To: design
Subject: kick-off, sensor glove and robot finger

Our group studies how people guide a robot by hand. For the next experiments we need a glove that senses how the wearer bends the right index finger, and a bench-top robot finger that copies it joint by joint. We build one set this year for ourselves. Our own workshop assembles and repairs it.

**The wearer**
- Size 9 hand. Index links 52, 29 and 27 mm from the knuckle outward; bends of 0–90, 0–100 and 0–70 degrees.
- The glove with everything on it weighs at most 80 g and leaves the hand free to move up to 500 mm from the base.
- A worn sensor can be taken off without unsoldering or unpicking anything.

**The robot finger**
- Same link lengths and bends as the wearer's, each joint following on its own.
- Unloaded, any joint crosses its full range within 0.5 s.
- It holds 0.25 kg at the fingertip, in any direction, for as long as a trial lasts.
- It closes on balls of 40 to 70 mm that rest on the machine.
- It survives a sideways knock of 15 N at the fingertip.

**The base**
- It takes at most 130 × 215 mm of bench, fittings included. What moves above it may overhang.
- Its top is at most 50 mm above the table, so that a hand can rest across it.
- Everything together weighs at most 1.5 kg, since we carry it between rooms.

**Power and safety**
- It runs from our 6 V, 5 A supply with a 5.5 × 2.5 mm plug, and draws 10 W at most for long periods. No fan: we record sound.
- One switch takes power from the drives but leaves the glove readings running.

Use is indoors, at room temperature. Materials, bought parts and outside work should stay under 1,500 euros; our own hours are not counted.

# The design

**What the fingertip asks of each joint**

The worst holding case is the finger straight out and level. The load acts on the pad, 19.5 mm beyond the end joint, so 0.25 kg (2.45 N) has a lever of 100.5 mm at the knuckle. That is 0.25 N m, or 0.27 with the links' own weight. The second joint needs about 0.13 N m and the end joint 0.05. These must be held for long, so a motor's stall figure doesn't count.

**Where the motors go**

A motor at each joint would be the simplest to control. But a servo of useful torque is about 40 × 20 mm and 43 g; it would be bigger than the 29 mm middle link and would load the joints before it. I put three servos in the base and pull the joints with steel rope.

Rope led over pulleys at the knuckle would move the outer joints whenever the knuckle bends. Each joint must follow on its own, so the ropes run in sheaths that end just before their own joint; those of the outer joints stand in free loops beside the finger. The price is friction. I assume 0.08 in the PTFE liners and 200, 420 and 460 degrees of total bend per joint, which lets through 76, 56 and 53% of the pull.

The load may come from any side, so a spring that only opens the finger won't do. Each joint gets a closed loop: one strand shuts it, the other opens it.

**Drums, spools and servos**

The cost aim rules out gearmotors with separate encoders and drives. I take low-profile servos of 1.0 N m at stall, and let them work at 0.375 N m for long. On a spool of 9 mm radius that is 42 N, plus 9 N of loop tension. After friction, drums of 13, 12 and 8 mm radius give 0.33, 0.14 and 0.07 N m. A 9 mm drum at the knuckle would give only 0.23, which is too little. The spools turn 130, 133 and 62 degrees, inside the servos' 180.

At 420 degrees a second the knuckle crosses its range in 0.31 s and the second joint in 0.32 s.

At stall a rope carries 111 + 9 = 120 N. The 0.6 mm 7 × 19 rope holds 300 N, its swaged stop at the drum 200 N and the splice at the spool 270 N.

A sheath changes the loop's length as it bends. The opening strand's sheath therefore sits in a sprung plunger with 3.5 mm of travel, and the closing strand's in an M4 adjuster. The spring's rate is 1.7 N/mm, so the tension stays between 4 and 10 N.

**The finger**

Each outer link is a fork on a 4 mm stainless pin, which turns in a bronze bush in the inner link's tongue. A lug in the fork meets the tongue at straight and at full bend. The drum stands outside one cheek, and drums change sides from joint to joint: on the short middle link, the ear that seats the next pair of sheaths would otherwise run into the drum.

Fork, drum, notch, beam and ear in one piece would need many milling setups, and one set pays for no mould. I have the three links sintered in PA12, with the holes undersized for drill and reamer. Brass caps spread the sheaths' thrust on the nylon. The knuckle block holds the whole finger and is milled from 6061 aluminium.

**Brackets that are also the rest for the ball**

Two equal brackets of 2 mm aluminium hold the block between them, 25 mm apart. Their arms point to the side on which the finger closes, and a ball lies on the two edges. The knuckle stands 75 mm above the box. With the middle link pointing down, the end joint is at 75 − 29 = 46 mm and its drum's rim at 36.2; the arm's edge is at 34.7 there, which leaves 1.5 mm.

**Fitting the drives under 50 mm**

The servos hang on a 4 mm aluminium tray with their spools down. From floor to top the space is 35 mm, and servo, spool and screw fill nearly all of it. Servos of the usual height, about 37 mm in the case, would lift the top to some 53 mm.

The tray's folded bulkhead takes the sheaths' thrust, so rope forces close within one piece. Three servos at stall pull 360 N, 15 mm below the tray's middle: 5.4 N m on the 35 × 4 mm left between the windows is 58 MPa, well within 5052.

The box is one blank of 1.5 mm steel with six bends. Aluminium would do for strength, but steel puts about half a kilogram at the bottom, where it steadies the finger. The floor is aluminium, with slots under the servos; warm air leaves through the rear wall. Two lugs of the floor reach 13 mm out, one in front and one behind, and are screwed to the bench over 3 mm spacers. A plain 6 mm post also stands on the top.

**Reading the wearer's finger**

Bend-sensitive strips are light, but they drift and read a curve rather than a joint. I use three 10 kilohm rotary potentiometers, one on each joint's axis, on the thumb side where no other finger is in the way. Knit alone would let them creep, so a splint of four riveted aluminium strips, 1 mm thick, runs inside a bought size 9 stretch glove. Folded wings clasp the finger's links. Each sensor sits outside the knit on an insulating tab. Its rotor is turned to zero with the joint straight, then clamped by a screw.

**Wiring**

Nine ribbon cores, three to a sensor, run to a keyed plug on one controller board. About 1,000 mm of ribbon lies between box and knuckle. A gripping grommet takes the pull at the box. The supply passes a 3.15 A slow fuse; the logic branches off ahead of the rocker switch, so the switch stops only the servos. The board measures each servo's current and must ease it back to 0.53 A within a second.

**Assembly and service**

The finger is built from the block outward and the splint from the tip inward, before the glove is drawn over it. Board and tray go in from below; notches in the front lip let a driver reach the tray's front screws. The ropes come late: stop, drum, two sheaths, then the splice at the spool. Two 4 mm wood screws through the lugs hold the base to the bench. A new rope needs only the base off the bench and the floor off the base. The sensors come off the glove by six screws.

**Check against the brief**

- Links and bends: met; the stops set 90, 100 and 70 degrees.
- Each joint following on its own: to be tested. The loops are separate, but the firmware is still to be written.
- Speed: met by calculation. The slowest joint takes 0.32 s at the servo's rated speed, and about 0.4 s, of 0.5 allowed, with the friction of the taut loop, which asks some 0.18 of the servo's 1.0 N m.
- 0.25 kg held: to be tested. By calculation the torque suffices at all three joints, but the second has only 0.14 against 0.13 N m, which hangs on the liner friction. The servos' heat at 0.375 N m, without a fan, has to be measured over a whole trial too.
- Balls of 40 to 70 mm: they fit the layout, since a 70 mm ball against the knuckle block rests 34 mm along the 41.5 mm arms, and a 40 mm one can't drop through their 25 mm gap; the grip is to be tested.
- 15 N knock: to be tested. It puts 1.5 N m across the knuckle, or 110 N on each cheek; on 4 × 1.95 mm of nylon that is 14 MPa. Loose, the box would probably slide or tip first: with the finger upright the knock makes 3.2 N m about the table, against some 0.9 from the weight. So the base is screwed to the bench by its two lugs, and is to be tested that way. The group must first say whether its benches may be drilled. Even without the weight's help a lug's screw takes only 3.2 / 0.174 = 18 N. At 13 mm from the floor's own screw that is about 45 MPa in the 14 × 1.5 mm lug, well within 5052.
- Bench space: open. It is 118 × 212 mm, of 130 × 215, with lugs, grommet and fuse cap, but without the supply's plug. That has only 16 mm behind the rear wall, and a straight one is longer: the supply needs an angled plug, or the inlet must be recessed. The sheath loops overhang the right wall.
- Top: met, 41 mm of at most 50.
- Mass: met by estimate, 1.26 kg of at most 1.5 for the whole, and 50 g of at most 80 for the glove, or 73 g with the whole ribbon hanging from it. The three pairs of plugs still missing from the sensors' wires add only some 3 g, if they are as light as the servos' plugs and sockets.
- Cable: met by calculation. The ribbon leaves the right wall near its rear end, so with 590 mm of it the hand would get only about 420 mm from the base in front. Drawn taut round the front to the far left corner it needs 170 + 118 + 500 = 788 mm. The 1,000 mm leave 212 mm for the hand to rise and turn.
- Sensor change: missed. Two screws free a sensor from the glove with its tab, but its soldered wires still tie it to the ribbon; a small three-way plug in each sensor's wires must part them. Where the three pairs sit beside the knuckle, how the glove holds them, and how the nine cores then run without hindering the finger has still to be worked out. Fitting a new one on the tab does need soldering.
- Power: 3 × 0.53 A × 6 V = 9.5 W, plus 0.2 W of logic. To be tested, since it depends on the current limit in the firmware. There is no fan, and the inlet takes the 5.5 × 2.5 mm plug.
- Stop: met by the wiring; the switch cuts the servos' supply and the logic keeps its own.
- Cost: not costed. Hobby-class servos, a bought glove, flat laser-cut parts and links without tooling serve it, but prices for all bought parts and outside work must be added up against the 1,500 euros before release.

Two weak spots remain. When a load has to be lifted by opening, the plunger gives before it seats, by an estimated 1 to 2.9 mm; at the end joint's 8 mm drum that is up to 21 degrees. This stays open: the firmware must wind the spool on by as much, or the plunger needs a lock. And there is no brake: the stop switch lets the finger drop what it holds. From 75 + 100.5 mm above the top, 0.25 kg lands with some 0.4 J, so a label on the top, between the hand's place and the finger, allows only soft loads, such as a bag of sand, while a hand rests below. I have yet to ask whether the trials allow that; if not, the drives need a brake.

The plugs in the sensors' wires are not in the model that follows, and it can't be released without them.

design.py (build123d, millimetres) builds the pieces and their assembly, and ends with product, the parts list, where each made piece names the folder of its shop programs. Its other words: bodies: what moves as one, the first standing still; joins: how the copies of a body hold; joints: a tree, each at 0 in the pose drawn; stops: copies that meet at the end of a range; couples: gears, screws, belts and cables; springs: their two ends; cables: drawn only; order: each copy with the way it comes from, and how far; show: about six seconds of the product at work; beside: lies by the product; slings: cloth or cord fast to two bodies; bends: pressed aside as the other moves; yearly: how many are made in a year; spec: the ratings, loads, sizes and flows of such a product; drives: what moves each axis; tools: tool points with their payload. Part 1 of 3:

FILE: design.py
"""Sensor glove, and the three-joint tendon finger on its servo box that follows the wearer's index."""

import functools
import math
from itertools import accumulate

from build123d import *


# ---- The wearer's index, which the robot finger copies. A finger's frame: origin in the knuckle, X to the tip, Y to the thumb side, Z out of the back
LENGTHS, RANGES, BENDS = (52, 29, 27), (90, 100, 70), (45, 28, 36)
HAND_AT, HAND_YAW, HAND_PITCH, HAND_ROLL = (46, -20, 64.5), 150, -30, 26

# ---- Glove
KNIT = 1.1
# The index, along its links from the knuckle. Rows: station, y0, y1, z0, z1
SLEEVE = [(-28, -11, 7, -14, 2), (-11, -13.5, 11.4, -13, 7.8), (0, -14, 12.2, -13, 9.3), (15, -14, 11.2, -14.5, 14), (34, -14, 10.9, -15.5, 15),
          (48, -13.5, 10.8, -16, 14.2), (57, -13, 9.9, -15.5, 14.6), (67, -13.5, 9.6, -14.5, 15.8), (81, -14, 9.6, -12, 11.8), (94, -13.5, 9.3, -11, 12),
          (111, -12, 8.5, -9.5, 9)]
SLEEVE_BLENDS, SLEEVE_STEP, SLEEVE_FULL, SLEEVE_DOME = (11, 13, 13), 5, 2.5, 8
# The other panels. Rows: centre x, y, z, roll, half the width and height. Then the lengths of the rounded ends, and how full the section is
PANELS = {
    "side": ([(-108.5, -2, -7, -29, 16, 6.8), (-97.5, -2, -9.5, -28, 18.5, 8), (-83.5, -3.5, -14.5, -25, 21, 11.5), (-66.5, -4, -18, -16, 20.5, 16),
              (-46, -3.8, -16.5, -6, 16.5, 19.5), (-26, -2.6, -14.5, 0, 14.5, 20), (-11, -2.6, -13, 0, 14.4, 19.5), (3, -2.6, -11, 0, 14, 18)],
             0, 9, 2.8),  # from the cuff to the index, in the index's frame
    "palm": ([(118, -40, 7, 0, 22, 8.5), (95, -37, 11, 0, 31, 13), (74.5, -30, 19, -12, 31, 19), (57, -21, 27.5, -29, 32, 22), (45.5, -13.5, 36, -36, 30.5, 22),
              (35.5, -5.5, 43, -30, 22.5, 16), (23, 5, 46.5, -19, 16.5, 10)], 12, 10, 2.3),
    "back": ([(155.5, 0.5, 8, 0, 14, 10.5), (135.5, -4, 10, 0, 18, 12), (116, -15.5, 14, 0, 19, 12.5), (95.5, -25, 19.5, -5, 21, 14.5), (74.5, -25, 27.5, -10, 22, 15),
              (57.5, -18, 37.5, -16, 22.5, 14.5), (42, -6.5, 45, -21, 23.5, 13), (28.5, 8.5, 47.5, -12, 22, 10), (15, 25, 46.5, -4, 18, 8)], 16, 10, 2.2),
    "thumb": ([(100, -56.5, 7.5, 0, 11.5, 7), (82.5, -49, 10.5, 0, 18.5, 12), (63.5, -43, 13.5, 0, 20.5, 15.5), (43.5, -40.5, 12, 0, 20.5, 16), (25.5, -41, 10.5, 0, 17.5, 14.5),
               (10, -39.5, 8, 0, 12.5, 10), (-8.5, -36.5, 7.5, 0, 11.8, 9), (-31.5, -35.5, 5.5, 0, 11.5, 7.5)], 10, 12, 2.2),
    "middle": ([(50, 2, 48, 0, 11, 8), (26, 13, 48.5, 0, 13, 9), (5, 21, 47.5, 0, 13.5, 8.5), (-12.5, 24, 44.5, 0, 14, 9), (-27.5, 27, 36, 0, 13.5, 8.5),
                (-46, 29, 21, 0, 9.5, 8)], 9, 10, 2.2),
    "ring": ([(50, 8, 46, 0, 11, 6.5), (27, 33, 46, 0, 13, 7), (9, 44.5, 44, 0, 11, 6.2), (-6, 51, 43, 0, 10.5, 6.5), (-19.5, 55.5, 35.5, 0, 9.5, 6),
              (-35, 63.5, 24.5, 0, 7, 6.5)], 8, 8, 2.2),
    "little": ([(53, 2, 46, 0, 8.5, 6.5), (49.5, 25.5, 46.5, 0, 12, 7.5), (44.5, 48, 46.5, 0, 13.5, 7.5), (37, 66.5, 46.5, 0, 13, 7), (22.5, 93, 45.5, 0, 7.5, 6.5)],
               8, 8, 2.2)}
PANEL_STEP, PANEL_LOOK = 7, 8
MOUTH, MOUTH_Z = [(111, -60), (135, -66), (165, -5), (146, -1), (111, -24)], (2.2, 4.6)
FOLD = ((-10, 45), (-15.5, 15), (-42, 20))  # what folds with the index's knuckle
# Seams and grip dots are placed by rows across a panel and by angles round it. A seam: its panel and its points; the index's runs along its back
SEAM_D, INDEX_SEAM = 0.9, 72
SEAMS = [("side", [(38, 76), (34, 84), (30, 92), (27, 100)]), ("back", [(31, 112), (28, 106), (26, 94), (25, 76), (24, 50)]),
         ("back", [(4, angle) for angle in range(130, -40, -20)]), ("side", [(29, -19), (24, -11), (19, -3), (14, 2), (11, -2), (10, -12)])]
# Dots stand in staggered rows. A patch: its panel, its first and last row, and the angles that these two cover. Those underneath are left off
DOT_D, DOT_H, DOT_PITCH, DOT_ROW = 1.3, 0.4, 3, 2.6
DOTS = [("side", (1, 13), (0, 125), (14, 66)), ("side", (14, 30), (11, 36), (-12, 12)), ("side", (37, 41), (-44, -26), (-52, -14)),
        ("palm", (32, 38), (44, 58), (36, 54)), ("little", (27, 34), (-6, 10), (-4, 14))]

# ---- Splint inside the glove: four riveted strips along the index, which turn the sensors. Heights run along the joints' axes
STRIP_T, STRIP_W, STRIP_Y, STRIP_STEP = 1, 10, 8.6, 1.3  # the hand's plate lies outermost, and each next strip a step further in
WINGS, WING_R = [((29, 37), 20, 11), ((13, 20), 18, 11), ((9, 16), 16, 9)], 3  # a pair clasps each of the wearer's links: from and to, the room between them, their length
PLATE_PAD_D, PLATE_L, STITCH_D, STITCH_R, FELT_T = 15, 25, 1.5, 5, 1.6  # the plate ends in a pad that is glued and stitched to a felt patch in the glove
JOURNAL_D, EYE_D, SPIGOT_D, SPIGOT_HEAD, END_PLAY, SHIM = 4, 4.03, 3, (4, 0.3), 0.05, (9, 4.1, 0.25)
SHAFT_COLLAR_D, SHAFT_THREAD_L, SHAFT_PILOT_L, TAB_STANDOFF_L = 6, 4.2, 5, 4
RIVET_TAIL = SPIGOT_HEAD[1] * (SPIGOT_HEAD[0] / SPIGOT_D) ** 2

# ---- Sensors; heights are from the underside of their tab
TAB_T, TAB_FROM, TAB_W, TAB_HEAD = 1.5, 8, 10, 13
LONG_TAB, SHORT_TAB = (32, TAB_W, PLATE_L), (24.5, 8.5, 18.5)  # far end, width there, screw
KNUCKLE_TAB_TURN = -46
POST_X, POST_PITCH, POST_D, POST_H, POST_SHANK_D, POST_HOLE_D, POST_SWAGE = 10.5, 3.2, 2, 4.4, 1.25, 1.3, 0.3
SENSOR_Y, SENSOR_D, SENSOR_H, LEGS_Y = 3.1, 9.6, 3.2, 3.7
ROTOR_Y, ROTOR_D, ROTOR_H, ROTOR_CAP_D, ROTOR_PLATE_T = 2.4, 5, 4.6, 7.4, 0.6
WIPER_TAIL, WIPER_TURNS = (7.3, 3.6, 1.4), (-65, -118, -134)  # length, width, and how far its end is turned down: it passes under the legs

# ---- Robot finger. A joint is a fork on the outer link and a tongue on the inner one; angles about its pin run toward the back
TONGUE_T, TONGUE_R, SHOULDER, FORK_DEPTH, YOKE_END = 10, 9, 10, 9.8, 14
SIDE_PLAY, CHEEK_Y, DRUM_FACE = 0.25, 8, 12.3
TRACK_R, TRACK_ANGLE, TRACK_FILLET, LUG_R = 4.8, 172, 1.6, 5.1  # the step of the tongue; the fork's stop lug fills it but for the joint's range
RELIEF = [(0, -2), (-4, -11), (0, -11)]  # cut from the shoulder's palm side, for a bend past the square
PIN_D, PIN_L, PIN_HOLE, PRESS, LEAD_IN = 4, 20, 3.97, 0.025, 0.3
PIN_KNURL_L, BUSH_KNURL_L = 5, 8  # whatever is pressed into nylon is knurled; drawn plain
PRINTED_PIN_HOLE, PRINTED_BUSH_HOLE, PRINTED_SEAT, PRINTED_ROPE_HOLE = 3.9, 5.95, 3.05, 1.2  # as sintered, before drill and reamer
BUSH_D, BUSH_BORE, BUSH_COLLAR_D, BUSH_COLLAR_L = 6, 4.03, 8, 0.5
TIP_R, PAD_W, PAD_T, PAD_X = 7.5, 9, 1.5, 19.5

# ---- Each joint has a drum outside one cheek. A loop of rope, fast to it, pulls it shut with one strand and open with the other
ROPE_D, SHEATH_D = 0.6, 1.6  # stainless 7 x 19, 300 N, in a coil sheath with a PTFE liner
DRUM_RADII, DRUM_Y, DRUM_FLANGE, DRUM_GROOVE_W = (13, 12, 8), 10, 1.8, 1.2
SWAGE_D, SWAGE_L, SWAGE_PLAY, STOP_BORE, SPLICE_BORE = 3, 4, 0.1, 0.7, 1.3  # copper: a stop on one pass at the drum, a splice on both ends at the spool
STOP_ANGLE, CLOSING, OPENING = 50, -1, 1  # the strands, on the palm side and on the back
EAR_GAP, EAR_T, EAR_RIM, EAR_FACE = 4, 6, 3, 13  # the inner link's ear seats the sheaths, out in the open where a straight drill reaches
CAP_D, CAP_L, CAP_FLOOR, CAP_SEAT_D, CAP_SEAT_L, LINK_ROPE_HOLE_D = 3, 5, 0.8, 3.1, 4, 1.3  # a brass cap spreads a sheath's thrust on the nylon
SEAT_D, SEAT_L, ROPE_HOLE_D = 1.7, 4, 1
BLOCK_X, BLOCK_W, BLOCK_H, BLOCK_SEAT_L = (-36, -16), 25, 33, 13
BLOCK_SCREWS, BLOCK_THREAD_L, BLOCK_PILOT_L, CLEAR_M3 = [(-22, 7.5), (-30, -7.5)], 7, 9, 3.4

# ---- Box
BOX_W, BOX_L, BOX_TOP, BOX_T, BEND_R = 116, 186, 41, 1.5, 1.5
FOOT_H, FLOOR_T, CORNER_GAP = 3, 1.5, 0.2
LIP_Z, LIP_W, LIP_NOTCH_D = FOOT_H + FLOOR_T, 12, 9
TRAY_SCREWS = [(x, y) for x in (14, 93) for y in (12, 95.5)]
FLOOR_SCREWS = [(x, y) for inset, y in ((32, 7), (8.5, BOX_L - 7)) for x in (inset, BOX_W - inset)]
FEET = [(x, y) for x in (10, BOX_W - 10) for y in (10, BOX_L - 18)]
FLOOR_INSET = (2, 2.5)
# Two lugs of the floor are screwed to the bench, each over a spacer as high as the feet
BENCH_LUGS, BENCH_SCREWS, LUG_SIZE, LUG_HOLE_D, LUG_SPACER_D = [(28, 0), (100, BOX_L)], [(28, -6), (100, BOX_L + 6)], (26, 14), 4.5, 8
LABEL_AT, LABEL_SIZE, LABEL_T = (52, 101.5), (70, 11), 0.2  # on the top, between the hand's place and the brackets
CLINCH_HOLE_D, STUD_HOLE_D = 4.2, 3
TOP_POST_AT, TOP_POST_D = (29.5, 137.5), 6
TOP_POST_H, TOP_POST_CHAMFER, TOP_POST_THREAD, TOP_POST_PILOT = 22, 0.5, 8, 10
# The bracket is one of two cheeks that carry the finger; their arms are the rails on which it grips a ball. Corners: x, height, radius
BRACKET_AT, BRACKET_T, BRACKET_W, SPACERS = (70, 109), 2, 14.5, [(8, 6.5), (-19.5, 15.5)]
BRACKET_LOWER = [(-24, 21, 2), (-24, 11.5, 5), (-16, 11.5, 1), (-16, 16, 1), (0, 16, 3), (0, 4, 0), (BRACKET_W, 4, 0), (20.5, 8.5, 8)]
BRACKET_UPPER = [(30.5, 20, 8), (30.5, 59, 2), (-2.5, 59, 2), (-2.5, 33, 4), (-44, 35, 2), (-44, 27, 2)]
BRACKET_FOOT, BRACKET_STUDS = [(BRACKET_W, 7), (22, 9), (22, 17), (7, 17), (0, 7)], [(10.5, 9.5), (18, 13)]
SPACER_D, CLEAR_M2, KNUCKLE_AT = 4, 2.4, (14, 75)
SHEATH_GROMMETS, SHEATH_GROMMET = [(84, 132), (104, 150)], (7, 4.2)  # for the knuckle's two sheaths, and for the other four
RIBBON_AT, RIBBON_SLOT, GROMMET_RIM = (166, 12.5), (16, 5), 1.5  # in the right wall
PANEL_Z, INLET_X, FUSE_X, SWITCH_X, PANEL_HOLE_D, SWITCH_HOLE = 17, 22, 43, 66, 12.4, (19.2, 12.9)  # in the rear wall
INLET_L, FUSE_L, SWITCH_L = 14, 21, 11  # behind the wall's outer face, less the tags
# Air comes in through the floor under the servos, and leaves through the rear wall
GRILLE_AT, GRILLE_W, GRILLE_L, GRILLE_PITCH, GRILLE_COUNT = (94, 22), 3, 24, 4.8, 4
VENT_W, VENT_L, VENT_PITCH, VENT_COUNT, VENT_Y = 4, 30, 9, 10, 40

# ---- Tray for three low-profile standard servos (40 x 20 case, holes on 48 x 10, 25-tooth spline of 5.9)
TRAY_T, TRAY_BEND_R, TRAY_SPACER_L, TRAY_X, TRAY_FRONT, TRAY_HOLE_D = 4, 5, 13, (4, 101), 7, 3.6
TRAY_Z = BOX_TOP - BOX_T - TRAY_SPACER_L - TRAY_T
BULKHEAD_Y, BULKHEAD_Z = 108, 5  # its rear face and its lower edge
SERVO_L, SERVO_W, SERVO_H, SERVO_LUG_L, SERVO_LUG_T, SERVO_UNDER = 40, 20, 25.4, 54, 2.5, 16.5
SERVO_HOLES, SERVO_OFFSET, SERVO_BOSS, SPLINE_D, SPLINE_L = (48, 10), 10, (13, 1.5), 5.9, 3.6
SERVO_LUG_HOLE_D, SERVO_PLAY, SPLINE_ROOT_D, SPLINE_TEETH, SPLINE_PLAY = 4.4, 0.3, 5.4, 25, 0.04
LEAD_GROMMET, LEAD_UP, LEAD_NOTCH = (4, 1.5, 3), 7.5, (4.6, 4)  # each window has a notch, through which the servo's lead and its grommet pass
SERVO_TORQUE, SERVO_SPEED, SERVO_LASTING = 1.0, 420, 0.375  # N m at stall and degrees a second, at 6 V; the share of it that the controller allows for long
SERVO_X, SERVO_PITCH, SERVO_Y, SERVO_PLACES = 20, 32, 58, (2, 1, 0)  # the knuckle's servo stands in line with the finger
# A spool's one groove lies 2.6 from the servo's upper bearing, which then takes 170 N at stall
SPOOL_R, SPOOL_D, SPOOL_T, SPOOL_BORE, SPOOL_GROOVE = 9, 22, 4.6, 3.2, (1.7, 2.5)
SOCKET_L, SOCKET_RELIEF = 3.1, (6.2, 0.7)  # the spline's socket, and the broach's chip room at its floor
SPOOL_Z = TRAY_Z + SERVO_UNDER - SERVO_H - SERVO_BOSS[1] - SPLINE_L + SOCKET_L
# The closing strand's sheath sits in an adjuster, which takes up 5; the opening strand's in a sprung plunger, which keeps the loop at 4 to 10 N
# while the sheaths' bending changes its length by up to 1.9
ADJUSTER_THREAD, ADJUSTER_HEAD, ADJUSTER_OUT, ADJUSTER_RELIEF, ADJUSTER_BORE, NECK_L = (4, 14), (6, 5), 5.5, (0.5, 1.5), 2, 2
PLUNGER_STEM_D, PLUNGER_HOLE_D, PLUNGER_D, PLUNGER_HEAD, PLUNGER_BORE, PLUNGER_TRAVEL = 3.95, 4, 5, (8, 2), 1.6, (-2, 1.5)
CLIP_D, CLIP_T, CLIP_GROOVE, CLIP_END = 7, 0.6, (3.2, 0.65), 1.2  # DIN 6799 3.2
SPRING_WIRE, SPRING_D, SPRING_COILS, SPRING_FREE, SPRING_L = 0.7, 6.8, 6, 13.5, 9.5

# ---- Controller board, hung under the top with its parts down
BOARD_X, BOARD_Y, BOARD_T, BOARD_STANDOFF_L, BOARD_HOLE_D, BOARD_CORNER_R = (5, 98), (139, 179), 1.6, 6, 3.2, 2
BOARD_Z, BOARD_SCREWS = BOX_TOP - BOARD_STANDOFF_L, [(9, 167), (53, 160), (94, 143), (94, 167)]
SOCKETS = [(14 + 11 * place, 154) for place in SERVO_PLACES]
HEADER_AT, TERMINAL_AT, TERMINAL_PITCH = (84, RIBBON_AT[0]), (69, 148), 5.08
SERVO_SOCKET, RIBBON_SOCKET, PLUG_PROUD = (9.6, 5.8, 7, 2.4), (20.3, 8.9, 9, 4.5), 4  # 3 ways and 2 x 5 ways (DIN 41651), both at 2.54

# ---- Ribbon of nine cores, from its plug to the glove's knuckle: the middle of each station, and the way across it
CORES, CORE_PITCH, CORE_RIDGE, CORE_DIVE = 9, 1.27, 0.08, 30
CORE_ORDER, PLUG_OFFSET = (0, 2, 1), CORE_PITCH / 2  # the joints whose sensors take ways 1 to 3, 4 to 6 and 7 to 9 of the plug; way 10 is empty
RIBBON_WAY = [*(((x, RIBBON_AT[0] - PLUG_OFFSET, z), (0, -1, 0)) for x, z in ((84, 29), (84, 24), (84, 19.5), (87, 14.5), (93, 12.5))),
              *(((x, *RIBBON_AT), (0, -1, 0)) for x in (108, 122)),
              ((160, 169, 10), (0, -0.8, 0.6)),
              *(((x, y, 6.2), (0, 0, 1)) for x, y in (  # the slack lies on the table in bends
                  (205, 169), (326, 169), (347, 160), (356, 139), (347, 118), (326, 109), (215, 109), (194, 100), (185, 79), (194, 58), (215, 49),
                  (326, 49), (347, 40), (356, 19), (347, -2))),
              ((238, -60, 6.2), (0.3, -0.3, 0.9)), ((209, -79, 9), (0.2, -0.85, 0.5)),
              ((180, -81.5, 14.5), (-0.2, -1, -0.1)), ((154, -75, 20.5), (-0.25, -1, -0.2)), ((136, -69.5, 24.5), (-0.2, -1, -0.1)),
              ((118, -64.5, 29), (-0.1, -1, 0.1)), ((92, -58, 39), (0, -1, 0.3)), ((72.5, -55, 47), (0, -1, 0.2)), ((55, -51, 54.5), (-0.1, -1, 0.1))]
# From there each sensor's three cores, in the index's frame: (link, middle, way across). They arch out from the finger, with slack for all its moves
RIBBON_BRANCHES = [[(-1, (-19, 24, -12), (0, -0.5, 0.9)), (-1, (-15, 20.5, -12.5), (-0.2, 0, 1))],
                   [(-1, (-11.5, 23.5, -7), (0.3, -0.9, 0.4)), (-1, (3, 33, -7), (0.3, -0.9, 0.3)), (0, (15, 37.5, -9.5), (0.3, -0.9, 0.4)),
                    (0, (25.5, 36, -14.5), (0.5, -0.3, 0.8)), (0, (30, 28, -19), (0.7, -0.2, 0.7))],
                   [(-1, (-13.5, 27, -8), (0.4, -0.9, 0.3)), (-1, (1, 38, -6.5), (0.3, -0.9, 0.3)), (0, (15.5, 43.5, -8.5), (0.3, -0.9, 0.3)),
                    (0, (25.5, 47.5, -15), (0.7, -0.6, 0.4)), (0, (30.5, 44, -25), (0.9, -0.2, 0.4)),
                    (1, (35, 35, -38.5), (0.7, -0.3, 0.7)), (1, (38.5, 25.5, -45.5), (0.6, -0.3, 0.7))]]

# ---- The four sheaths of the outer joints pass no joint: they stand in free loops beside the finger, 148 and 205 long, on radii of 27 or more in every pose
SHEATH_PITCH = 1.7
SHEATH_WAYS = {  # a point of the way in the box; then the loop's points, each with the link that it goes with
    (1, CLOSING): ((70, 145.5, 10), [(-1, (115, 146, 77)), (-1, (117, 127, 106)), (0, (85, 112.5, 117))]),
    (1, OPENING): ((82, 143, 14), [(-1, (117, 147.5, 77)), (-1, (126, 133, 108)), (0, (102, 116, 130))]),
    (2, CLOSING): ((44, 151.5, 10.3), [(-1, (122, 152, 90)), (0, (129, 143, 137)), (0, (85, 134, 152))]),
    (2, OPENING): ((60, 149, 7.8), [(-1, (125, 152.5, 89)), (0, (133, 144.5, 138)), (0, (90, 135, 162))])}


# ---------------------------------------------------------------- frames and places

HAND = Pos(HAND_AT) * Rot(0, 0, HAND_YAW) * Rot(0, HAND_PITCH, 0) * Rot(HAND_ROLL, 0, 0)
BRACKETS = [Pos(BRACKET_AT[0], BRACKET_AT[1] + k * (BRACKET_T + BLOCK_W), BOX_TOP) for k in (0, 1)]
FINGER = BRACKETS[0] * Pos(KNUCKLE_AT[0], BRACKET_T + BLOCK_W / 2, KNUCKLE_AT[1]) * Rot(0, -90, 0) * Rot(180, 0, 0)  # it stands upright and closes to the left
ACROSS = Rot(-90, 0, 0)  # stands a turned piece's Z on a joint's axis
ALONG = Rot(0, 90, 0)  # and on a link's
FLIP = Rot(180, 0, 0)
BASE = (Align.CENTER, Align.CENTER, Align.MIN)
HANG = (Align.CENTER, Align.CENTER, Align.MAX)
JOINTS = range(len(LENGTHS))


def spot(frame, x=0.0, y=0.0, z=0.0):
    return (frame * Pos(x, y, z)).position


def way(frame, x, y, z):
    return spot(frame, x, y, z) - spot(frame)


def polar(r, angle):
    return Vector(r * math.cos(math.radians(angle)), r * math.sin(math.radians(angle)))


def joint_frame(k):
    """Joint k of a finger, lined up with the inner link."""
    return link_frame(k - 1) * Pos(LENGTHS[k - 1], 0, 0) if k else Location()


def link_frame(k):
    """The same joint, lined up with the outer link."""
    return joint_frame(k) * Rot(0, BENDS[k], 0)


def side_of(k):
    """The side, along Y, on which the drum of joint k lies."""
    return 1 if k % 2 else -1


def on_axis(side, y):
    """On a joint's axis, y out from the middle on that side, with Z outward."""
    return Pos(0, side * y, 0) * Rot(-90 * side, 0, 0)


def strand_frame(k, strand):
    """Where a strand meets the drum of joint k, with X along it."""
    return Pos(0, side_of(k) * DRUM_Y, strand * DRUM_RADII[k])


def seat_frame(k, strand):
    """The mouth of that strand's seat in the ear or block, with Z outward."""
    return strand_frame(k, strand) * Pos(-DRUM_RADII[k] - EAR_GAP - EAR_T if k else BLOCK_X[0], 0, 0) * Rot(0, -90, 0)


def stop_frame(k):
    """The rope's stop on the drum of link k: X outward, Z along the rope."""
    return Rot(0, -STOP_ANGLE, 0) * Pos(DRUM_RADII[k], side_of(k) * DRUM_Y, 0)


def span(x, y, z):
    """A block between two limits on each axis."""
    return Solid.make_box(x[1] - x[0], y[1] - y[0], z[1] - z[0], Plane(origin=(x[0], y[0], z[0])))


def rod(place, d, z0, z1):
    return place * Solid.make_cylinder(d / 2, z1 - z0, Plane(origin=(0, 0, z0)))


def half_section(points):
    """The half section of a turned piece, from (radius, z) points."""
    with BuildSketch(Plane.XZ) as sketch:
        with BuildLine():
            Polyline(points, close=True)
        make_face()
    return sketch.sketch


# On the glove: the inner face of each strip, and the underside of each tab, which runs from its joint along -X
ON_STRIPS = [HAND * link_frame(k) * Pos(0, STRIP_Y - (k + 1) * STRIP_STEP, 0) * ACROSS for k in JOINTS]
ON_TABS = [HAND * joint_frame(k) * Rot(0, 0 if k else KNUCKLE_TAB_TURN, 0) * Pos(0, STRIP_Y - k * STRIP_STEP + TAB_STANDOFF_L, 0) * ACROSS for k in JOINTS]
ON_PLATE = ON_TABS[0] * Pos(0, 0, -TAB_STANDOFF_L)
TAB_SIZES, SHAFT_L = [LONG_TAB, LONG_TAB, SHORT_TAB], STRIP_STEP + TAB_STANDOFF_L + ROTOR_Y
TAB_SCREWS = [place * Pos(-tab[2], 0, 0) for place, tab in zip(ON_TABS, TAB_SIZES)]
POSTS = [(-POST_X, k * POST_PITCH) for k in (-1, 0, 1)]
# In the box: servos stand in a row with their spools down, and each strand runs from its side of the spool square to the bulkhead
STRANDS = [(k, strand) for k in JOINTS for strand in (CLOSING, OPENING)]
SERVO_AT = [(SERVO_X + place * SERVO_PITCH, SERVO_Y) for place in SERVO_PLACES]
SERVO_SCREWS = [(x + i * SERVO_HOLES[1] / 2, y + j * SERVO_HOLES[0] / 2) for x, y in SERVO_AT for i in (-1, 1) for j in (-1, 1)]
SPOOL_AT, ROPE_Z = [(x, y + SERVO_OFFSET) for x, y in SERVO_AT], SPOOL_Z - sum(SPOOL_GROOVE) / 2
ADJUSTERS_X, PLUNGERS_X = ([x + strand * SPOOL_R for x, _ in SPOOL_AT] for strand in (CLOSING, OPENING))
PLUNGER_STEM_L, PLUNGER_BARREL_L = TRAY_T + PLUNGER_TRAVEL[1] - PLUNGER_TRAVEL[0], SPRING_L + PLUNGER_TRAVEL[0]
PANEL = Pos(0, BOX_L, PANEL_Z) * ACROSS  # the rear wall: X along it, Z outward
RIBBON_HOLE = Pos(BOX_W, *RIBBON_AT) * ALONG * Rot(0, 0, 90)
BRACKET_STUDS_AT = [tuple(spot(place, x, y))[:2] for place in BRACKETS for x, y in BRACKET_STUDS]
BRACKET_SCREWS = [(KNUCKLE_AT[0] + z, KNUCKLE_AT[1] + x) for x, z in BLOCK_SCREWS]


# ---------------------------------------------------------------- lofted skins

def between(rows, x):
    """The sizes at station x, on curves through the rows that never overshoot them."""
    rates = [[(v - u) / (b[0] - a[0]) for u, v in zip(a[1:], b[1:])] for a, b in zip(rows, rows[1:])]
    slopes = [rates[0], *([2 * p * q / (p + q) if p * q > 0 else 0 for p, q in zip(a, b)] for a, b in zip(rates, rates[1:])), rates[-1]]
    k = max([0] + [i for i in range(len(rows) - 1) if rows[i][0] <= x])
    h = rows[k + 1][0] - rows[k][0]
    t = (x - rows[k][0]) / h
    return [(1 + 2 * t) * (1 - t) ** 2 * a + t * (1 - t) ** 2 * h * p + t * t * (3 - 2 * t) * b + t * t * (t - 1) * h * q
            for a, b, p, q in zip(rows[k][1:], rows[k + 1][1:], slopes[k], slopes[k + 1])]


def oval(place, wide, high, full):
    """A section across X, by its half sizes: full 2 is an ellipse, 4 nearly square."""
    points = []
    for k in range(24):
        c, s = math.cos(math.radians(15 * k - 90)), math.sin(math.radians(15 * k - 90))
        r = (abs(c) ** full + abs(s) ** full) ** (-1 / full)
        points.append(spot(place, 0, wide * r * c, high * r * s))
    return Wire([Edge.make_spline(points, periodic=True, parameters=list(range(25)))])


def on_section(section, angle):
    """The point of a section at that angle from its +Y side toward its back."""
    return Vector(section.edge().geom_adaptor().Value((angle + 90) % 360 / 15))


def stations(first, last, start, end, step):
    """Stations, each with the share of its full size; start and end are the lengths of rounded ends."""
    dome = [(1 - math.cos(math.radians(a)), math.sin(math.radians(a))) for a in (5, 22, 39, 56, 73)]
    a, b = first + start, last - end
    count = max(round((b - a) / step), 2)
    return ([(first + start * d, f) for d, f in dome if start] + [(a + (b - a) * k / count, 1) for k in range(count + 1)]
            + [(last - end * d, f) for d, f in dome[::-1] if end])


def panel_sections(name, wall=0.0, step=PANEL_STEP):
    """The sections of a panel of the glove; with a wall, of the room inside it. The palm's stand upright, the others' square to their way."""
    rows, start, end, full = PANELS[name]
    runs = [0, *accumulate(math.dist(a[:3], b[:3]) for a, b in zip(rows, rows[1:]))]
    table, sections = [(run, *row) for run, row in zip(runs, rows)], []
    for s, share in stations(wall if start else -wall, runs[-1] - wall, start and start - wall, end - wall, step):
        x, y, z, roll, wide, high = between(table, s)
        behind, ahead = (Vector(between(table, min(max(s + look, 0), runs[-1]))[:3]) for look in (-PANEL_LOOK, PANEL_LOOK))
        run = (ahead - behind).normalized()
        climb = 0 if name == "palm" else math.degrees(math.asin(run.Z))
        place = Pos(x, y, z) * Rot(0, 0, math.degrees(math.atan2(run.Y, run.X))) * Rot(0, -climb, 0) * Rot(roll, 0, 0)
        sections.append(oval(HAND * place if name == "side" else place, (wide - wall) * share, (high - wall) * share, full))
    return sections


def sleeve_frame(s):
    """The index's section plane at station s: on the links' axes, and turning smoothly through each joint."""
    k = min(range(3), key=lambda i: abs(s - sum(LENGTHS[:i])))
    s, half, blend = s - sum(LENGTHS[:k]), BENDS[k] / 2, SLEEVE_BLENDS[k]
    u = min(max(s / blend, -1), 1)
    fall = abs(s) if abs(u) == 1 else blend * u * u * (2 - abs(u))
    return HAND * joint_frame(k) * Rot(0, half, 0) * Pos(s * math.cos(math.radians(half)), 0, -fall * math.sin(math.radians(half))) * Rot(0, half * u, 0)


def sleeve_sections(k, wall=0.0, step=SLEEVE_STEP):
    """The part of the index over joint k runs from the middle of one link to the middle of the next."""
    cuts = [SLEEVE[0][0] + wall, *(sum(LENGTHS[:i]) + LENGTHS[i] / 2 for i in (0, 1)), SLEEVE[-1][0] - wall]
    sections = []
    for s, share in stations(cuts[k], cuts[k + 1], 0, (SLEEVE_DOME - wall) * (k == 2), step):
        y0, y1, z0, z1 = between(SLEEVE, s)
        wide, high = ((y1 - y0) / 2 - wall) * share, ((z1 - z0) / 2 - wall) * share
        sections.append(oval(sleeve_frame(s) * Pos(0, (y0 + y1) / 2, (z0 + z1) / 2), wide, high, SLEEVE_FULL))
    return sections


def glove_form(wall):
    with BuildPart() as form:
        for name in PANELS:
            add(Solid.make_loft(panel_sections(name, wall)))
        add(Solid.make_loft(sleeve_sections(0, wall)))
        add(span((-wall, BOX_W + wall), (-wall, BOX_L), (-BOX_TOP, BOX_TOP + wall)), mode=Mode.SUBTRACT)
        split(bisect_by=Plane.XY.offset(wall))
    return form.part


# ---------------------------------------------------------------- glove: one bought glove, drawn in parts so that it folds at the index's joints

def piercings():
    """Holes punched in the knit for the sensors' shafts and the tabs' standoffs."""
    return ([rod(place, SHAFT_COLLAR_D + 0.2, -TAB_STANDOFF_L, TAB_T) for place in ON_TABS]
            + [rod(place, CLINCH_HOLE_D + 0.2, -TAB_STANDOFF_L, TAB_T) for place in TAB_SCREWS])


def seam(points):
    """A welt, half sunk in the knit."""
    with BuildPart() as welt:
        with BuildLine():
            line = Spline(points)
        with BuildSketch(Plane(line @ 0, z_dir=line % 0)):
            Circle(SEAM_D / 2)
        sweep()
    return welt.part


def index_seam(k):
    """From the knuckle to where the tip begins to round."""
    return seam([on_section(section, INDEX_SEAM) for section in sleeve_sections(k)[4 * (k == 0):-5 if k == 2 else None]])


def grip_dots(panel, rows, first, final):
    """The dots of one patch, each square to the knit."""
    sections, dots = panel_sections(panel, step=DOT_ROW), []
    for row in range(rows[0], rows[1] + 1):
        share = (row - rows[0]) / (rows[1] - rows[0])
        start, end = (round(a + (b - a) * share) for a, b in zip(first, final))
        run = DOT_PITCH * (row % 2) / 2
        for angle in range(start, end):
            here, beside = on_section(sections[row], angle), on_section(sections[row], angle + 1)
            run += (beside - here).length
            if run >= DOT_PITCH:
                run -= DOT_PITCH
                out = (beside - here).cross(on_section(sections[row + 1], angle) - on_section(sections[row - 1], angle))
                dots.append(rod(Location(Plane(here, z_dir=out)), DOT_D, DOT_H - KNIT, DOT_H))
    return dots


@functools.cache
def glove_knit():
    with BuildPart() as knit:
        add(glove_form(0))
        for panel, points in SEAMS:
            sections = panel_sections(panel, step=DOT_ROW)
            add(seam([on_section(sections[row], angle) for row, angle in points]))
        add(index_seam(0))
        add(glove_form(KNIT), mode=Mode.SUBTRACT)
        with BuildSketch(Plane.XY.offset(MOUTH_Z[0])):
            Polygon(MOUTH, align=None)
        extrude(amount=MOUTH_Z[1] - MOUTH_Z[0], mode=Mode.SUBTRACT)
        add(rod(ON_PLATE * Pos(-PLATE_L, 0, STRIP_T), PLATE_PAD_D - 2, 0, FELT_T))
        add(piercings(), mode=Mode.SUBTRACT)
        add([dot for patch in DOTS for dot in grip_dots(*patch)])
    return knit.part


def make_glove_hand():
    with BuildPart() as glove:
        add(glove_knit())
        add(HAND * span(*FOLD), mode=Mode.SUBTRACT)
    return glove.part


def make_glove_knuckle():
    with BuildPart() as glove:
        add(glove_knit())
        add(HAND * span(*FOLD), mode=Mode.INTERSECT)
    return glove.part


def make_glove_sleeve(k):
    with BuildPart() as glove:
        add(Solid.make_loft(sleeve_sections(k)))
        add(index_seam(k))
        add(Solid.make_loft(sleeve_sections(k, KNIT)), mode=Mode.SUBTRACT)
        add(piercings(), mode=Mode.SUBTRACT)
    return glove.part


# ---------------------------------------------------------------- splint and sensors

def make_hand_plate():
    """An eye at the knuckle, and a pad with the tab's standoff and four holes to sew it by."""
    with BuildPart() as plate:
        with BuildSketch():
            SlotCenterPoint((-PLATE_L / 2, 0), (0, 0), STRIP_W)
            Circle(EYE_D / 2, mode=Mode.SUBTRACT)
            with Locations((-PLATE_L, 0)):
                Circle(PLATE_PAD_D / 2)
                Circle(CLINCH_HOLE_D / 2, mode=Mode.SUBTRACT)
                with PolarLocations(STITCH_R, 4, 45):
                    Circle(STITCH_D / 2, mode=Mode.SUBTRACT)
        extrude(amount=STRIP_T)
    return plate.part


def strip_holes(k):
    """For the shaft's spigot; and but for the last strip, the next joint's eye and the standoff of its tab."""
    return [(0, SPIGOT_D), *([(LENGTHS[k], EYE_D), (LENGTHS[k] - TAB_SIZES[k + 1][2], CLINCH_HOLE_D)] if k < 2 else [])]


def strip_outline(k):
    """The flat of a strip, as far as the bends of its wings."""
    (start, end), room, _ = WINGS[k]
    length = LENGTHS[k] if k < 2 else end
    with BuildSketch() as outline:
        SlotCenterPoint((length / 2, 0), (0, 0), STRIP_W)
        with Locations(((start + end) / 2, 0)):
            Rectangle(end - start, room - 2 * WING_R)
    return outline.sketch


def make_strip(k):
    (start, end), room, leg = WINGS[k]
    with BuildPart() as strip:
        with BuildSketch():
            add(strip_outline(k))
            for x, d in strip_holes(k):
                with Locations((x, 0)):
                    Circle(d / 2, mode=Mode.SUBTRACT)
        extrude(amount=STRIP_T)
        with BuildSketch(Plane.YZ.offset(start)):
            with Locations((0, -leg)):
                RectangleRounded(room + 2 * STRIP_T, 2 * (leg + STRIP_T), WING_R + STRIP_T)
                RectangleRounded(room, 2 * leg, WING_R, mode=Mode.SUBTRACT)
                Rectangle(2 * room, 2 * leg, align=(Align.CENTER, Align.MIN), mode=Mode.INTERSECT)
                Rectangle(room - 2 * WING_R, 4 * leg, mode=Mode.SUBTRACT)
        extrude(amount=end - start)
    return strip.part


def make_first_strip():
    return make_strip(0)


def make_middle_strip():
    return make_strip(1)


def make_tip_strip():
    return make_strip(2)


def shaft_profile(tail):
    """From the spigot's tail, which is to be riveted, over the journal to the collar."""
    spigot, journal, collar, shoulder = SPIGOT_D / 2, JOURNAL_D / 2, SHAFT_COLLAR_D / 2, STRIP_T + STRIP_STEP + END_PLAY
    return [(spigot, -tail), (spigot, STRIP_T), (journal, STRIP_T), (journal, shoulder), (collar, shoulder), (collar, SHAFT_L - LEAD_IN), (collar - LEAD_IN, SHAFT_L)]


def make_sensor_shaft(riveted=True):
    """A shoulder rivet, knurled into the outer link's strip and turning in the inner one's eye; its collar is tapped M3 for the rotor's screw."""
    head_d, head_h = SPIGOT_HEAD
    tail = head_h if riveted else RIVET_TAIL
    with BuildPart() as shaft:
        revolve(half_section([(0, -tail), *shaft_profile(tail), (0, SHAFT_L)]), axis=Axis.Z)
        if riveted:
            Cylinder(head_d / 2, head_h, align=HANG)
        with Locations((0, 0, SHAFT_L)):
            CounterBoreHole(1.25, 1.5, SHAFT_THREAD_L, SHAFT_PILOT_L)
    return shaft.part


def make_tab(end, width, screw):
    """Of laminate, which insulates the posts."""
    half = [(-TAB_FROM, TAB_W / 2), *([(-TAB_HEAD, TAB_W / 2)] if width < TAB_W else []), (-end, width / 2)]
    with BuildPart() as tab:
        with BuildSketch() as outline:
            Polygon(*half, *((x, -y) for x, y in reversed(half)), align=None)
            fillet([v for v in outline.vertices() if v.X != -TAB_HEAD], 0.6)
            with Locations((-screw, 0)):
                Circle(CLEAR_M3 / 2, mode=Mode.SUBTRACT)
            with Locations(POSTS):
                Circle(POST_HOLE_D / 2, mode=Mode.SUBTRACT)
        extrude(amount=TAB_T)
    return tab.part


def make_long_tab():
    return make_tab(*LONG_TAB)


def make_short_tab():
    return make_tab(*SHORT_TAB)


def make_solder_post():
    """As it is once its shank has been swaged over under the tab."""
    with BuildPart() as post:
        Cylinder(POST_D / 2, POST_H, align=BASE)
        fillet(post.edges().sort_by(Axis.Z)[-1], 0.8)
        Cylinder(POST_SHANK_D / 2, TAB_T, align=HANG)
        with Locations((0, 0, -TAB_T)):
            Cylinder(POST_D / 2, POST_SWAGE, align=HANG)
    return post.part


def make_sensor_case():
    with BuildPart() as case:
        Cylinder(SENSOR_D / 2, SENSOR_H, align=BASE)
        chamfer(case.edges().sort_by(Axis.Z)[-1], 0.4)
        Hole(ROTOR_D / 2 + 0.05)
    return case.part


def make_sensor_legs():
    """The track's two ends and the wiper, each a leg to its post, on the ring that holds them in the case."""
    with BuildPart() as legs:
        with BuildSketch():
            Circle(SENSOR_D / 2 + 0.3)
            with Locations((1 - SENSOR_D / 2, 0)):
                Rectangle(2 * SENSOR_D, 2 * SENSOR_D, align=(Align.MIN, Align.CENTER), mode=Mode.SUBTRACT)
            for x, y in POSTS:
                with Locations(Rot(0, 0, math.degrees(math.atan2(y, x)))):
                    Rectangle(math.hypot(x, y) - POST_D / 2, 1, align=(Align.MIN, Align.CENTER))
            Circle(SENSOR_D / 2, mode=Mode.SUBTRACT)
        extrude(amount=0.8)
    return legs.part


def make_sensor_rotor():
    """It is turned to its zero with the joint straight, and then clamped to the shaft by its screw."""
    length, width, drop = WIPER_TAIL
    with BuildPart() as rotor:
        with BuildSketch():
            Circle(ROTOR_CAP_D / 2)
            Rectangle(length, width, align=(Align.MIN, Align.CENTER))
        extrude(amount=ROTOR_PLATE_T)
        add(span((length - ROTOR_PLATE_T, length), (-width / 2, width / 2), (-drop, 0)))
        Cylinder(ROTOR_D / 2, ROTOR_H, align=BASE)
        with Locations((0, 0, ROTOR_H)):
            Cylinder(ROTOR_CAP_D / 2, ROTOR_PLATE_T, align=HANG)
            Hole(1.55)
    return rotor.part


# ---------------------------------------------------------------- robot finger

def tongue_outline(shoulder=SHOULDER, root=TONGUE_R, rounded=True):
    """The tongue about its pin, with the step in which the stop lug runs; root is its height at the shoulder."""
    stop = polar(1, -TRACK_ANGLE)
    crest = polar(TONGUE_R, math.degrees(math.atan2(root, -shoulder) - math.acos(TONGUE_R / math.hypot(root, shoulder))))
    with BuildSketch() as outline:
        with BuildLine():
            Polyline(crest, (-shoulder, root), stop * (shoulder / -stop.X), stop * TRACK_R)
            RadiusArc(stop * TRACK_R, (TRACK_R, 0), -TRACK_R)
            Line((TRACK_R, 0), (TONGUE_R, 0))
            RadiusArc((TONGUE_R, 0), crest, -TONGUE_R)
        make_face()
        if rounded:
            fillet([v for v in outline.vertices() if Vector(v).length < TRACK_R + 0.1], TRACK_FILLET)
    return outline.sketch


def lug_outline(bend):
    """The fork's stop lug: it meets one end of the tongue's step at straight, and the other at that bend."""
    stop, heel = polar(1, bend - TRACK_ANGLE), polar(TONGUE_R, -45)
    with BuildSketch() as outline:
        with BuildLine():
            Polyline((LUG_R, 0), (FORK_DEPTH, 0), (FORK_DEPTH, heel.Y), heel)
            RadiusArc(heel, stop * TONGUE_R, TONGUE_R)
            Line(stop * TONGUE_R, stop * LUG_R)
            RadiusArc(stop * LUG_R, (LUG_R, 0), -LUG_R)
        make_face()
        fillet([v for v in outline.vertices() if Vector(v).length < LUG_R + 0.1], TRACK_FILLET)
    return outline.sketch


def cheek(k, side):
    """How far from the middle a cheek of fork k begins; the bush's collar lies away from the drum."""
    return TONGUE_T / 2 + SIDE_PLAY + BUSH_COLLAR_L * (side != side_of(k))


def make_fork(k):
    """The inner end of link k: two cheeks on a yoke, the stop lug between them, and the drum with the notch for the rope's stop."""
    side, r = side_of(k), DRUM_RADII[k]
    with BuildPart() as fork:
        with BuildSketch(Plane.XZ):
            Circle(TONGUE_R)
            Rectangle(YOKE_END, 2 * TONGUE_R, align=(Align.MIN, Align.CENTER))
        extrude(amount=CHEEK_Y, both=True)
        add(span((-TONGUE_R, FORK_DEPTH), (-cheek(k, -1), cheek(k, 1)), (-TONGUE_R, TONGUE_R)), mode=Mode.SUBTRACT)
        with BuildSketch(Plane.XZ.offset(-cheek(k, 1))):
            add(lug_outline(RANGES[k]))
        extrude(amount=cheek(k, -1) + cheek(k, 1), dir=(0, -1, 0))
        rim, floor, near, far = r + DRUM_FLANGE, r - ROPE_D / 2, DRUM_Y - DRUM_GROOVE_W / 2, DRUM_Y + DRUM_GROOVE_W / 2
        drum = half_section([(0, CHEEK_Y), (rim, CHEEK_Y), (rim, near), (floor, near), (floor, far), (rim, far), (rim, DRUM_FACE), (0, DRUM_FACE)])
        revolve(on_axis(side, 0) * drum, axis=Axis.Y)
        wide, long = DRUM_Y - CHEEK_Y, SWAGE_L / 2 + SWAGE_PLAY
        add(stop_frame(k) * span((-SWAGE_D / 2, SWAGE_D), sorted((-side * wide, side * SWAGE_D)), (-long, long)), mode=Mode.SUBTRACT)
        with Locations(on_axis(side, DRUM_FACE)):
            CounterSinkHole(PRINTED_PIN_HOLE / 2, PIN_D / 2 + LEAD_IN, 2 * DRUM_FACE, 90)
    return fork.part


def make_link(k):
    """A fork, a beam, and the next joint's tongue, with the ear that seats that joint's two sheaths in line with its drum."""
    length, side, r = LENGTHS[k], side_of(k + 1), DRUM_RADII[k + 1]
    shoulder, front, inner = length - SHOULDER, length - r - EAR_GAP, cheek(k + 1, -side)
    with BuildPart() as link:
        add(make_fork(k))
        with BuildSketch(Plane.XZ):
            with Locations((FORK_DEPTH, 0)):
                Rectangle(shoulder - FORK_DEPTH, 2 * TONGUE_R, align=(Align.MIN, Align.CENTER))
            if RANGES[k + 1] > 90:
                Polygon([(shoulder + x, z) for x, z in RELIEF], align=None, mode=Mode.SUBTRACT)
            with Locations((length, 0)):
                add(tongue_outline())
        extrude(amount=TONGUE_T / 2, both=True)
        add(span((front - EAR_T, front), sorted((0, side * CHEEK_Y)), (-TONGUE_R, TONGUE_R)))
        with BuildSketch(Plane.YZ.offset(front)):
            with Locations((side * (inner + EAR_FACE) / 2, 0)):
                RectangleRounded(EAR_FACE - inner, 2 * (r + EAR_RIM), EAR_RIM - 1)
        extrude(amount=-EAR_T)
        with Locations(Pos(length, 0, 0) * on_axis(-side, TONGUE_T / 2)):
            CounterSinkHole(PRINTED_BUSH_HOLE / 2, BUSH_D / 2 + LEAD_IN, TONGUE_T, 90)
        with Locations([Pos(length, 0, 0) * seat_frame(k + 1, strand) for strand in (CLOSING, OPENING)]):
            CounterSinkHole(PRINTED_SEAT / 2, CAP_SEAT_D / 2 + LEAD_IN, CAP_SEAT_L, 90)
            Hole(PRINTED_ROPE_HOLE / 2, EAR_T)
    return link.part


def make_first_link():
    return make_link(0)


def make_middle_link():
    return make_link(1)


def make_fingertip():
    """Flat underneath for the pad; the back tapers to a round end."""
    length = LENGTHS[2]
    with BuildPart() as tip:
        add(make_fork(2))
        with BuildSketch(Plane.XZ) as side:
            Polygon((YOKE_END, TONGUE_R), (YOKE_END, -TIP_R), (length, -TIP_R), (length, TIP_R - 2), align=None)
            fillet(side.vertices().group_by(Axis.X)[-1].sort_by(Axis.Y)[-1], TIP_R)
            fillet(side.vertices().group_by(Axis.X)[-1].sort_by(Axis.Y)[0], 2)
        extrude(amount=TONGUE_T / 2, both=True)
    return tip.part


def make_pad():
    with BuildPart() as pad:
        with BuildSketch():
            RectangleRounded(PAD_W, PAD_W, 2.5)
        extrude(amount=PAD_T)
    return pad.part


def make_knuckle_block():
    """Stands between the two brackets, carries the knuckle's tongue, and seats its two sheaths in line with the drum."""
    with BuildPart() as block:
        add(span(BLOCK_X, (-BLOCK_W / 2, BLOCK_W / 2), (-BLOCK_H / 2, BLOCK_H / 2)))
        with BuildSketch(Plane.XZ):
            add(tongue_outline(-BLOCK_X[1], BLOCK_H / 2))
        extrude(amount=TONGUE_T / 2, both=True)
        with Locations(on_axis(-side_of(0), TONGUE_T / 2)):
            CounterSinkHole(BUSH_D / 2, BUSH_D / 2 + LEAD_IN, TONGUE_T, 90)
        with Locations([Pos(x, 0, z) * on_axis(side, BLOCK_W / 2) for x, z in BLOCK_SCREWS for side in (-1, 1)]):
            CounterBoreHole(1.25, 1.5, BLOCK_THREAD_L, BLOCK_PILOT_L)
        with Locations([seat_frame(0, strand) for strand in (CLOSING, OPENING)]):
            CounterBoreHole(ROPE_HOLE_D / 2, SEAT_D / 2, BLOCK_SEAT_L, BLOCK_X[1] - BLOCK_X[0])
    return block.part


def bush_profile():
    """From the collar, which stops on the tongue, over the pressed seat."""
    seat, end = (BUSH_D + PRESS) / 2, BUSH_COLLAR_L + TONGUE_T
    return [(BUSH_COLLAR_D / 2, 0), (BUSH_COLLAR_D / 2, BUSH_COLLAR_L), (seat, BUSH_COLLAR_L), (seat, end - LEAD_IN), (seat - LEAD_IN, end)]


def make_bush():
    with BuildPart() as bush:
        revolve(half_section([(BUSH_BORE / 2, 0), *bush_profile(), (BUSH_BORE / 2, BUSH_COLLAR_L + TONGUE_T)]), axis=Axis.Z)
    return bush.part


def make_link_bush():
    """The same, knurled for a nylon tongue."""
    return make_bush()


def make_joint_pin():
    return make_dowel(PIN_D, PIN_L, LEAD_IN)


def make_sheath_cap():
    """Z is 0 at its closed end."""
    with BuildPart() as cap:
        Cylinder(CAP_D / 2, CAP_L, align=BASE)
        with Locations((0, 0, CAP_L)):
            CounterBoreHole(ROPE_HOLE_D / 2, SEAT_D / 2, CAP_L - CAP_FLOOR)
    return cap.part


# ---------------------------------------------------------------- box

def make_box():
    """One sheet: the top, four walls, and a lip under the front and rear walls for the floor."""
    out, ear = BEND_R + BOX_T, BOX_T + CORNER_GAP
    with BuildPart() as box:
        with BuildSketch(Plane.YZ.offset(out)):
            with Locations((BOX_L / 2, (BOX_TOP + LIP_Z) / 2)):
                RectangleRounded(BOX_L, BOX_TOP - LIP_Z, out)
                RectangleRounded(BOX_L - 2 * BOX_T, BOX_TOP - LIP_Z - 2 * BOX_T, BEND_R, mode=Mode.SUBTRACT)
            with Locations((BOX_L / 2, LIP_Z)):
                Rectangle(BOX_L - 2 * LIP_W, 2 * out, mode=Mode.SUBTRACT)
        extrude(amount=BOX_W - 2 * out)
        with BuildSketch(Plane.XZ.offset(-out)):
            with Locations((BOX_W / 2, 0)):
                RectangleRounded(BOX_W, 2 * BOX_TOP, out)
                RectangleRounded(BOX_W - 2 * BOX_T, 2 * (BOX_TOP - BOX_T), BEND_R, mode=Mode.SUBTRACT)
            with Locations((BOX_W / 2, FOOT_H)):
                Rectangle(2 * BOX_W, 2 * BOX_TOP, align=(Align.CENTER, Align.MAX), mode=Mode.SUBTRACT)
        extrude(amount=2 * out - BOX_L)
        for y in (0, BOX_L - BOX_T):  # the end walls close the corners
            add(span((0, BOX_W), (y, y + BOX_T), (LIP_Z + out, BOX_TOP - out)))
        for x in (0, BOX_W - BOX_T):
            add(span((x, x + BOX_T), (ear, BOX_L - ear), (FOOT_H, BOX_TOP - out)))
        for z, holes in ((BOX_TOP, top_holes()), (LIP_Z + BOX_T, lip_holes())):
            add([rod(Pos(x, y, z), d, -BOX_T, 0) for x, y, d in holes], mode=Mode.SUBTRACT)
        with BuildSketch(Plane(RIBBON_HOLE)):
            SlotOverall(*RIBBON_SLOT)
        extrude(amount=-BOX_T, mode=Mode.SUBTRACT)
        with BuildSketch(Plane.XZ.offset(-BOX_L)):
            add(rear_openings())
        extrude(amount=BOX_T, mode=Mode.SUBTRACT)
    return box.part


def rear_openings():
    """Inlet, fuse holder, switch, and slots too narrow for a finger; by x and height."""
    with BuildSketch() as openings:
        with Locations((INLET_X, PANEL_Z), (FUSE_X, PANEL_Z)):
            Circle(PANEL_HOLE_D / 2)
        with Locations((SWITCH_X, PANEL_Z)):
            Rectangle(*SWITCH_HOLE)
        with Locations(GRILLE_AT), GridLocations(0, GRILLE_PITCH, 1, GRILLE_COUNT):
            SlotOverall(GRILLE_L, GRILLE_W)
    return openings.sketch


def top_holes():
    """The sheet is too thin to tap: every thread in it is a clinch stud, standoff or nut."""
    return [*((x, y, STUD_HOLE_D) for x, y in (*TRAY_SCREWS, *BRACKET_STUDS_AT, TOP_POST_AT)), *((x, y, CLINCH_HOLE_D) for x, y in BOARD_SCREWS),
            *((x, y, SHEATH_GROMMET[0]) for x, y in SHEATH_GROMMETS)]


def lip_notches():
    """Let a driver past the front lip to the tray's screws."""
    return [(x, y) for x, y in TRAY_SCREWS if y < LIP_W + LIP_NOTCH_D / 2]


def lip_holes():
    return [*((x, y, CLINCH_HOLE_D) for x, y in FLOOR_SCREWS), *((x, y, LIP_NOTCH_D) for x, y in lip_notches())]

def make_floor():
    with BuildPart() as floor:
        with BuildSketch():
            with Locations((BOX_W / 2, BOX_L / 2)):
                RectangleRounded(BOX_W - 2 * FLOOR_INSET[0], BOX_L - 2 * FLOOR_INSET[1], 3)
            with Locations(BENCH_LUGS):
                SlotOverall(*LUG_SIZE, rotation=90)
            with Locations(BENCH_SCREWS):
                Circle(LUG_HOLE_D / 2, mode=Mode.SUBTRACT)
            with Locations(FLOOR_SCREWS):
                Circle(CLEAR_M3 / 2 + 0.2, mode=Mode.SUBTRACT)
            with Locations((BOX_W / 2, VENT_Y)), GridLocations(VENT_PITCH, 0, VENT_COUNT, 1):
                SlotOverall(VENT_L, VENT_W, rotation=90, mode=Mode.SUBTRACT)
        extrude(amount=FLOOR_T)
    return floor.part


def tray_outline():
    """The flat of the tray, up to where the bulkhead's bend begins."""
    with BuildSketch() as outline:
        with Locations((TRAY_X[0], TRAY_FRONT)):
            Rectangle(TRAY_X[1] - TRAY_X[0], BULKHEAD_Y - TRAY_BEND_R - TRAY_T - TRAY_FRONT, align=Align.MIN)
        fillet(outline.vertices().group_by(Axis.Y)[0], 3)
        with Locations(SERVO_AT):
            Rectangle(SERVO_W + 2 * SERVO_PLAY, SERVO_L + 2 * SERVO_PLAY, mode=Mode.SUBTRACT)
            with Locations((0, SERVO_L / 2)):
                Rectangle(*LEAD_NOTCH, align=(Align.CENTER, Align.MIN), mode=Mode.SUBTRACT)
    return outline.sketch


def make_servo_tray():
    """Tapped M3 for the servos; the bulkhead is tapped M4 for the adjusters, and reamed for the plungers."""
    out = TRAY_BEND_R + TRAY_T
    with BuildPart() as tray:
        extrude(tray_outline(), amount=TRAY_T, dir=(0, 0, 1))
        with BuildSketch(Plane.YZ.offset(TRAY_X[0])):
            with Locations((BULKHEAD_Y - out, -TRAY_BEND_R)):
                Circle(out)
                Circle(TRAY_BEND_R, mode=Mode.SUBTRACT)
                Rectangle(out, out, align=Align.MIN, mode=Mode.INTERSECT)
            with Locations((BULKHEAD_Y, -TRAY_BEND_R)):
                Rectangle(TRAY_T, TRAY_Z - TRAY_BEND_R - BULKHEAD_Z, align=Align.MAX)
        extrude(amount=TRAY_X[1] - TRAY_X[0])
        for places, d in ((TRAY_SCREWS, TRAY_HOLE_D), (SERVO_SCREWS, 3)):
            add([rod(Pos(x, y, 0), d, 0, TRAY_T) for x, y in places], mode=Mode.SUBTRACT)
        for places, d in ((ADJUSTERS_X, ADJUSTER_THREAD[0]), (PLUNGERS_X, PLUNGER_HOLE_D)):
            add([rod(Pos(x, BULKHEAD_Y, ROPE_Z - TRAY_Z) * ACROSS, d, -TRAY_T, 0) for x in places], mode=Mode.SUBTRACT)
    return tray.part


def make_post():
    with BuildPart() as post:
        Cylinder(TOP_POST_D / 2, TOP_POST_H, align=BASE)
        chamfer(post.edges().sort_by(Axis.Z)[-1], TOP_POST_CHAMFER)
        Cylinder(1.5, TOP_POST_THREAD, align=BASE, mode=Mode.SUBTRACT)
        Cylinder(1.25, TOP_POST_PILOT, align=BASE, mode=Mode.SUBTRACT)
    return post.part


def make_label():
    with BuildPart() as label:
        with BuildSketch():
            RectangleRounded(*LABEL_SIZE, 1.5)
        extrude(amount=LABEL_T)
    return label.part


def bracket_outline():
    """The upright of a bracket, above its bend, with the holes for the knuckle block."""
    corners = BRACKET_LOWER + BRACKET_UPPER
    with BuildSketch() as outline:
        Polygon([corner[:2] for corner in corners], align=None)
        for x, z, radius in corners:
            if radius:
                fillet(outline.vertices().sort_by_distance((x, z, 0))[0], radius)
        with Locations(BRACKET_SCREWS):
            Circle(CLEAR_M3 / 2, mode=Mode.SUBTRACT)
    return outline.sketch


def make_bracket():
    bend = 2 * BRACKET_T
    with BuildPart() as bracket:
        with BuildSketch(Plane.XZ):
            add(bracket_outline())
            with Locations(SPACERS):
                Circle(CLEAR_M2 / 2, mode=Mode.SUBTRACT)
        extrude(amount=BRACKET_T, dir=(0, 1, 0))
        with BuildSketch(Plane.YZ):
            with Locations((bend, bend)):
                Circle(bend)
                Circle(BRACKET_T, mode=Mode.SUBTRACT)
                Rectangle(bend, bend, align=Align.MAX, mode=Mode.INTERSECT)
        extrude(amount=BRACKET_W)
        with BuildSketch():
            Polygon((0, bend), (BRACKET_W, bend), *BRACKET_FOOT, align=None)
            with Locations(BRACKET_STUDS):
                Circle(CLEAR_M3 / 2, mode=Mode.SUBTRACT)
        extrude(amount=BRACKET_T)
    return bracket.part


# ---------------------------------------------------------------- drives

def make_servo():
    """Z is 0 on the face of the lugs that lies on the tray; the spline points to +Z."""
    top = SERVO_H - SERVO_UNDER
    with BuildPart() as servo:
        with BuildSketch(Plane.XY.offset(-SERVO_UNDER)):
            RectangleRounded(SERVO_W, SERVO_L, 1.5)
        extrude(amount=SERVO_H)
        with BuildSketch():
            RectangleRounded(SERVO_W - 1.5, SERVO_LUG_L, 1.5)
            with GridLocations(SERVO_HOLES[1], SERVO_HOLES[0], 2, 2):
                Circle(SERVO_LUG_HOLE_D / 2, mode=Mode.SUBTRACT)
        extrude(amount=SERVO_LUG_T)
        with Locations((0, -SERVO_L / 2, -LEAD_UP)):
            Box(*LEAD_GROMMET, align=(Align.CENTER, Align.MAX, Align.CENTER))
        with Locations((0, -SERVO_OFFSET, top)):
            Cylinder(SERVO_BOSS[0] / 2, SERVO_BOSS[1], align=BASE)
        add(rod(Pos(0, -SERVO_OFFSET, top + SERVO_BOSS[1]), SPLINE_D + 0.1, -6, 0), mode=Mode.SUBTRACT)
    return servo.part
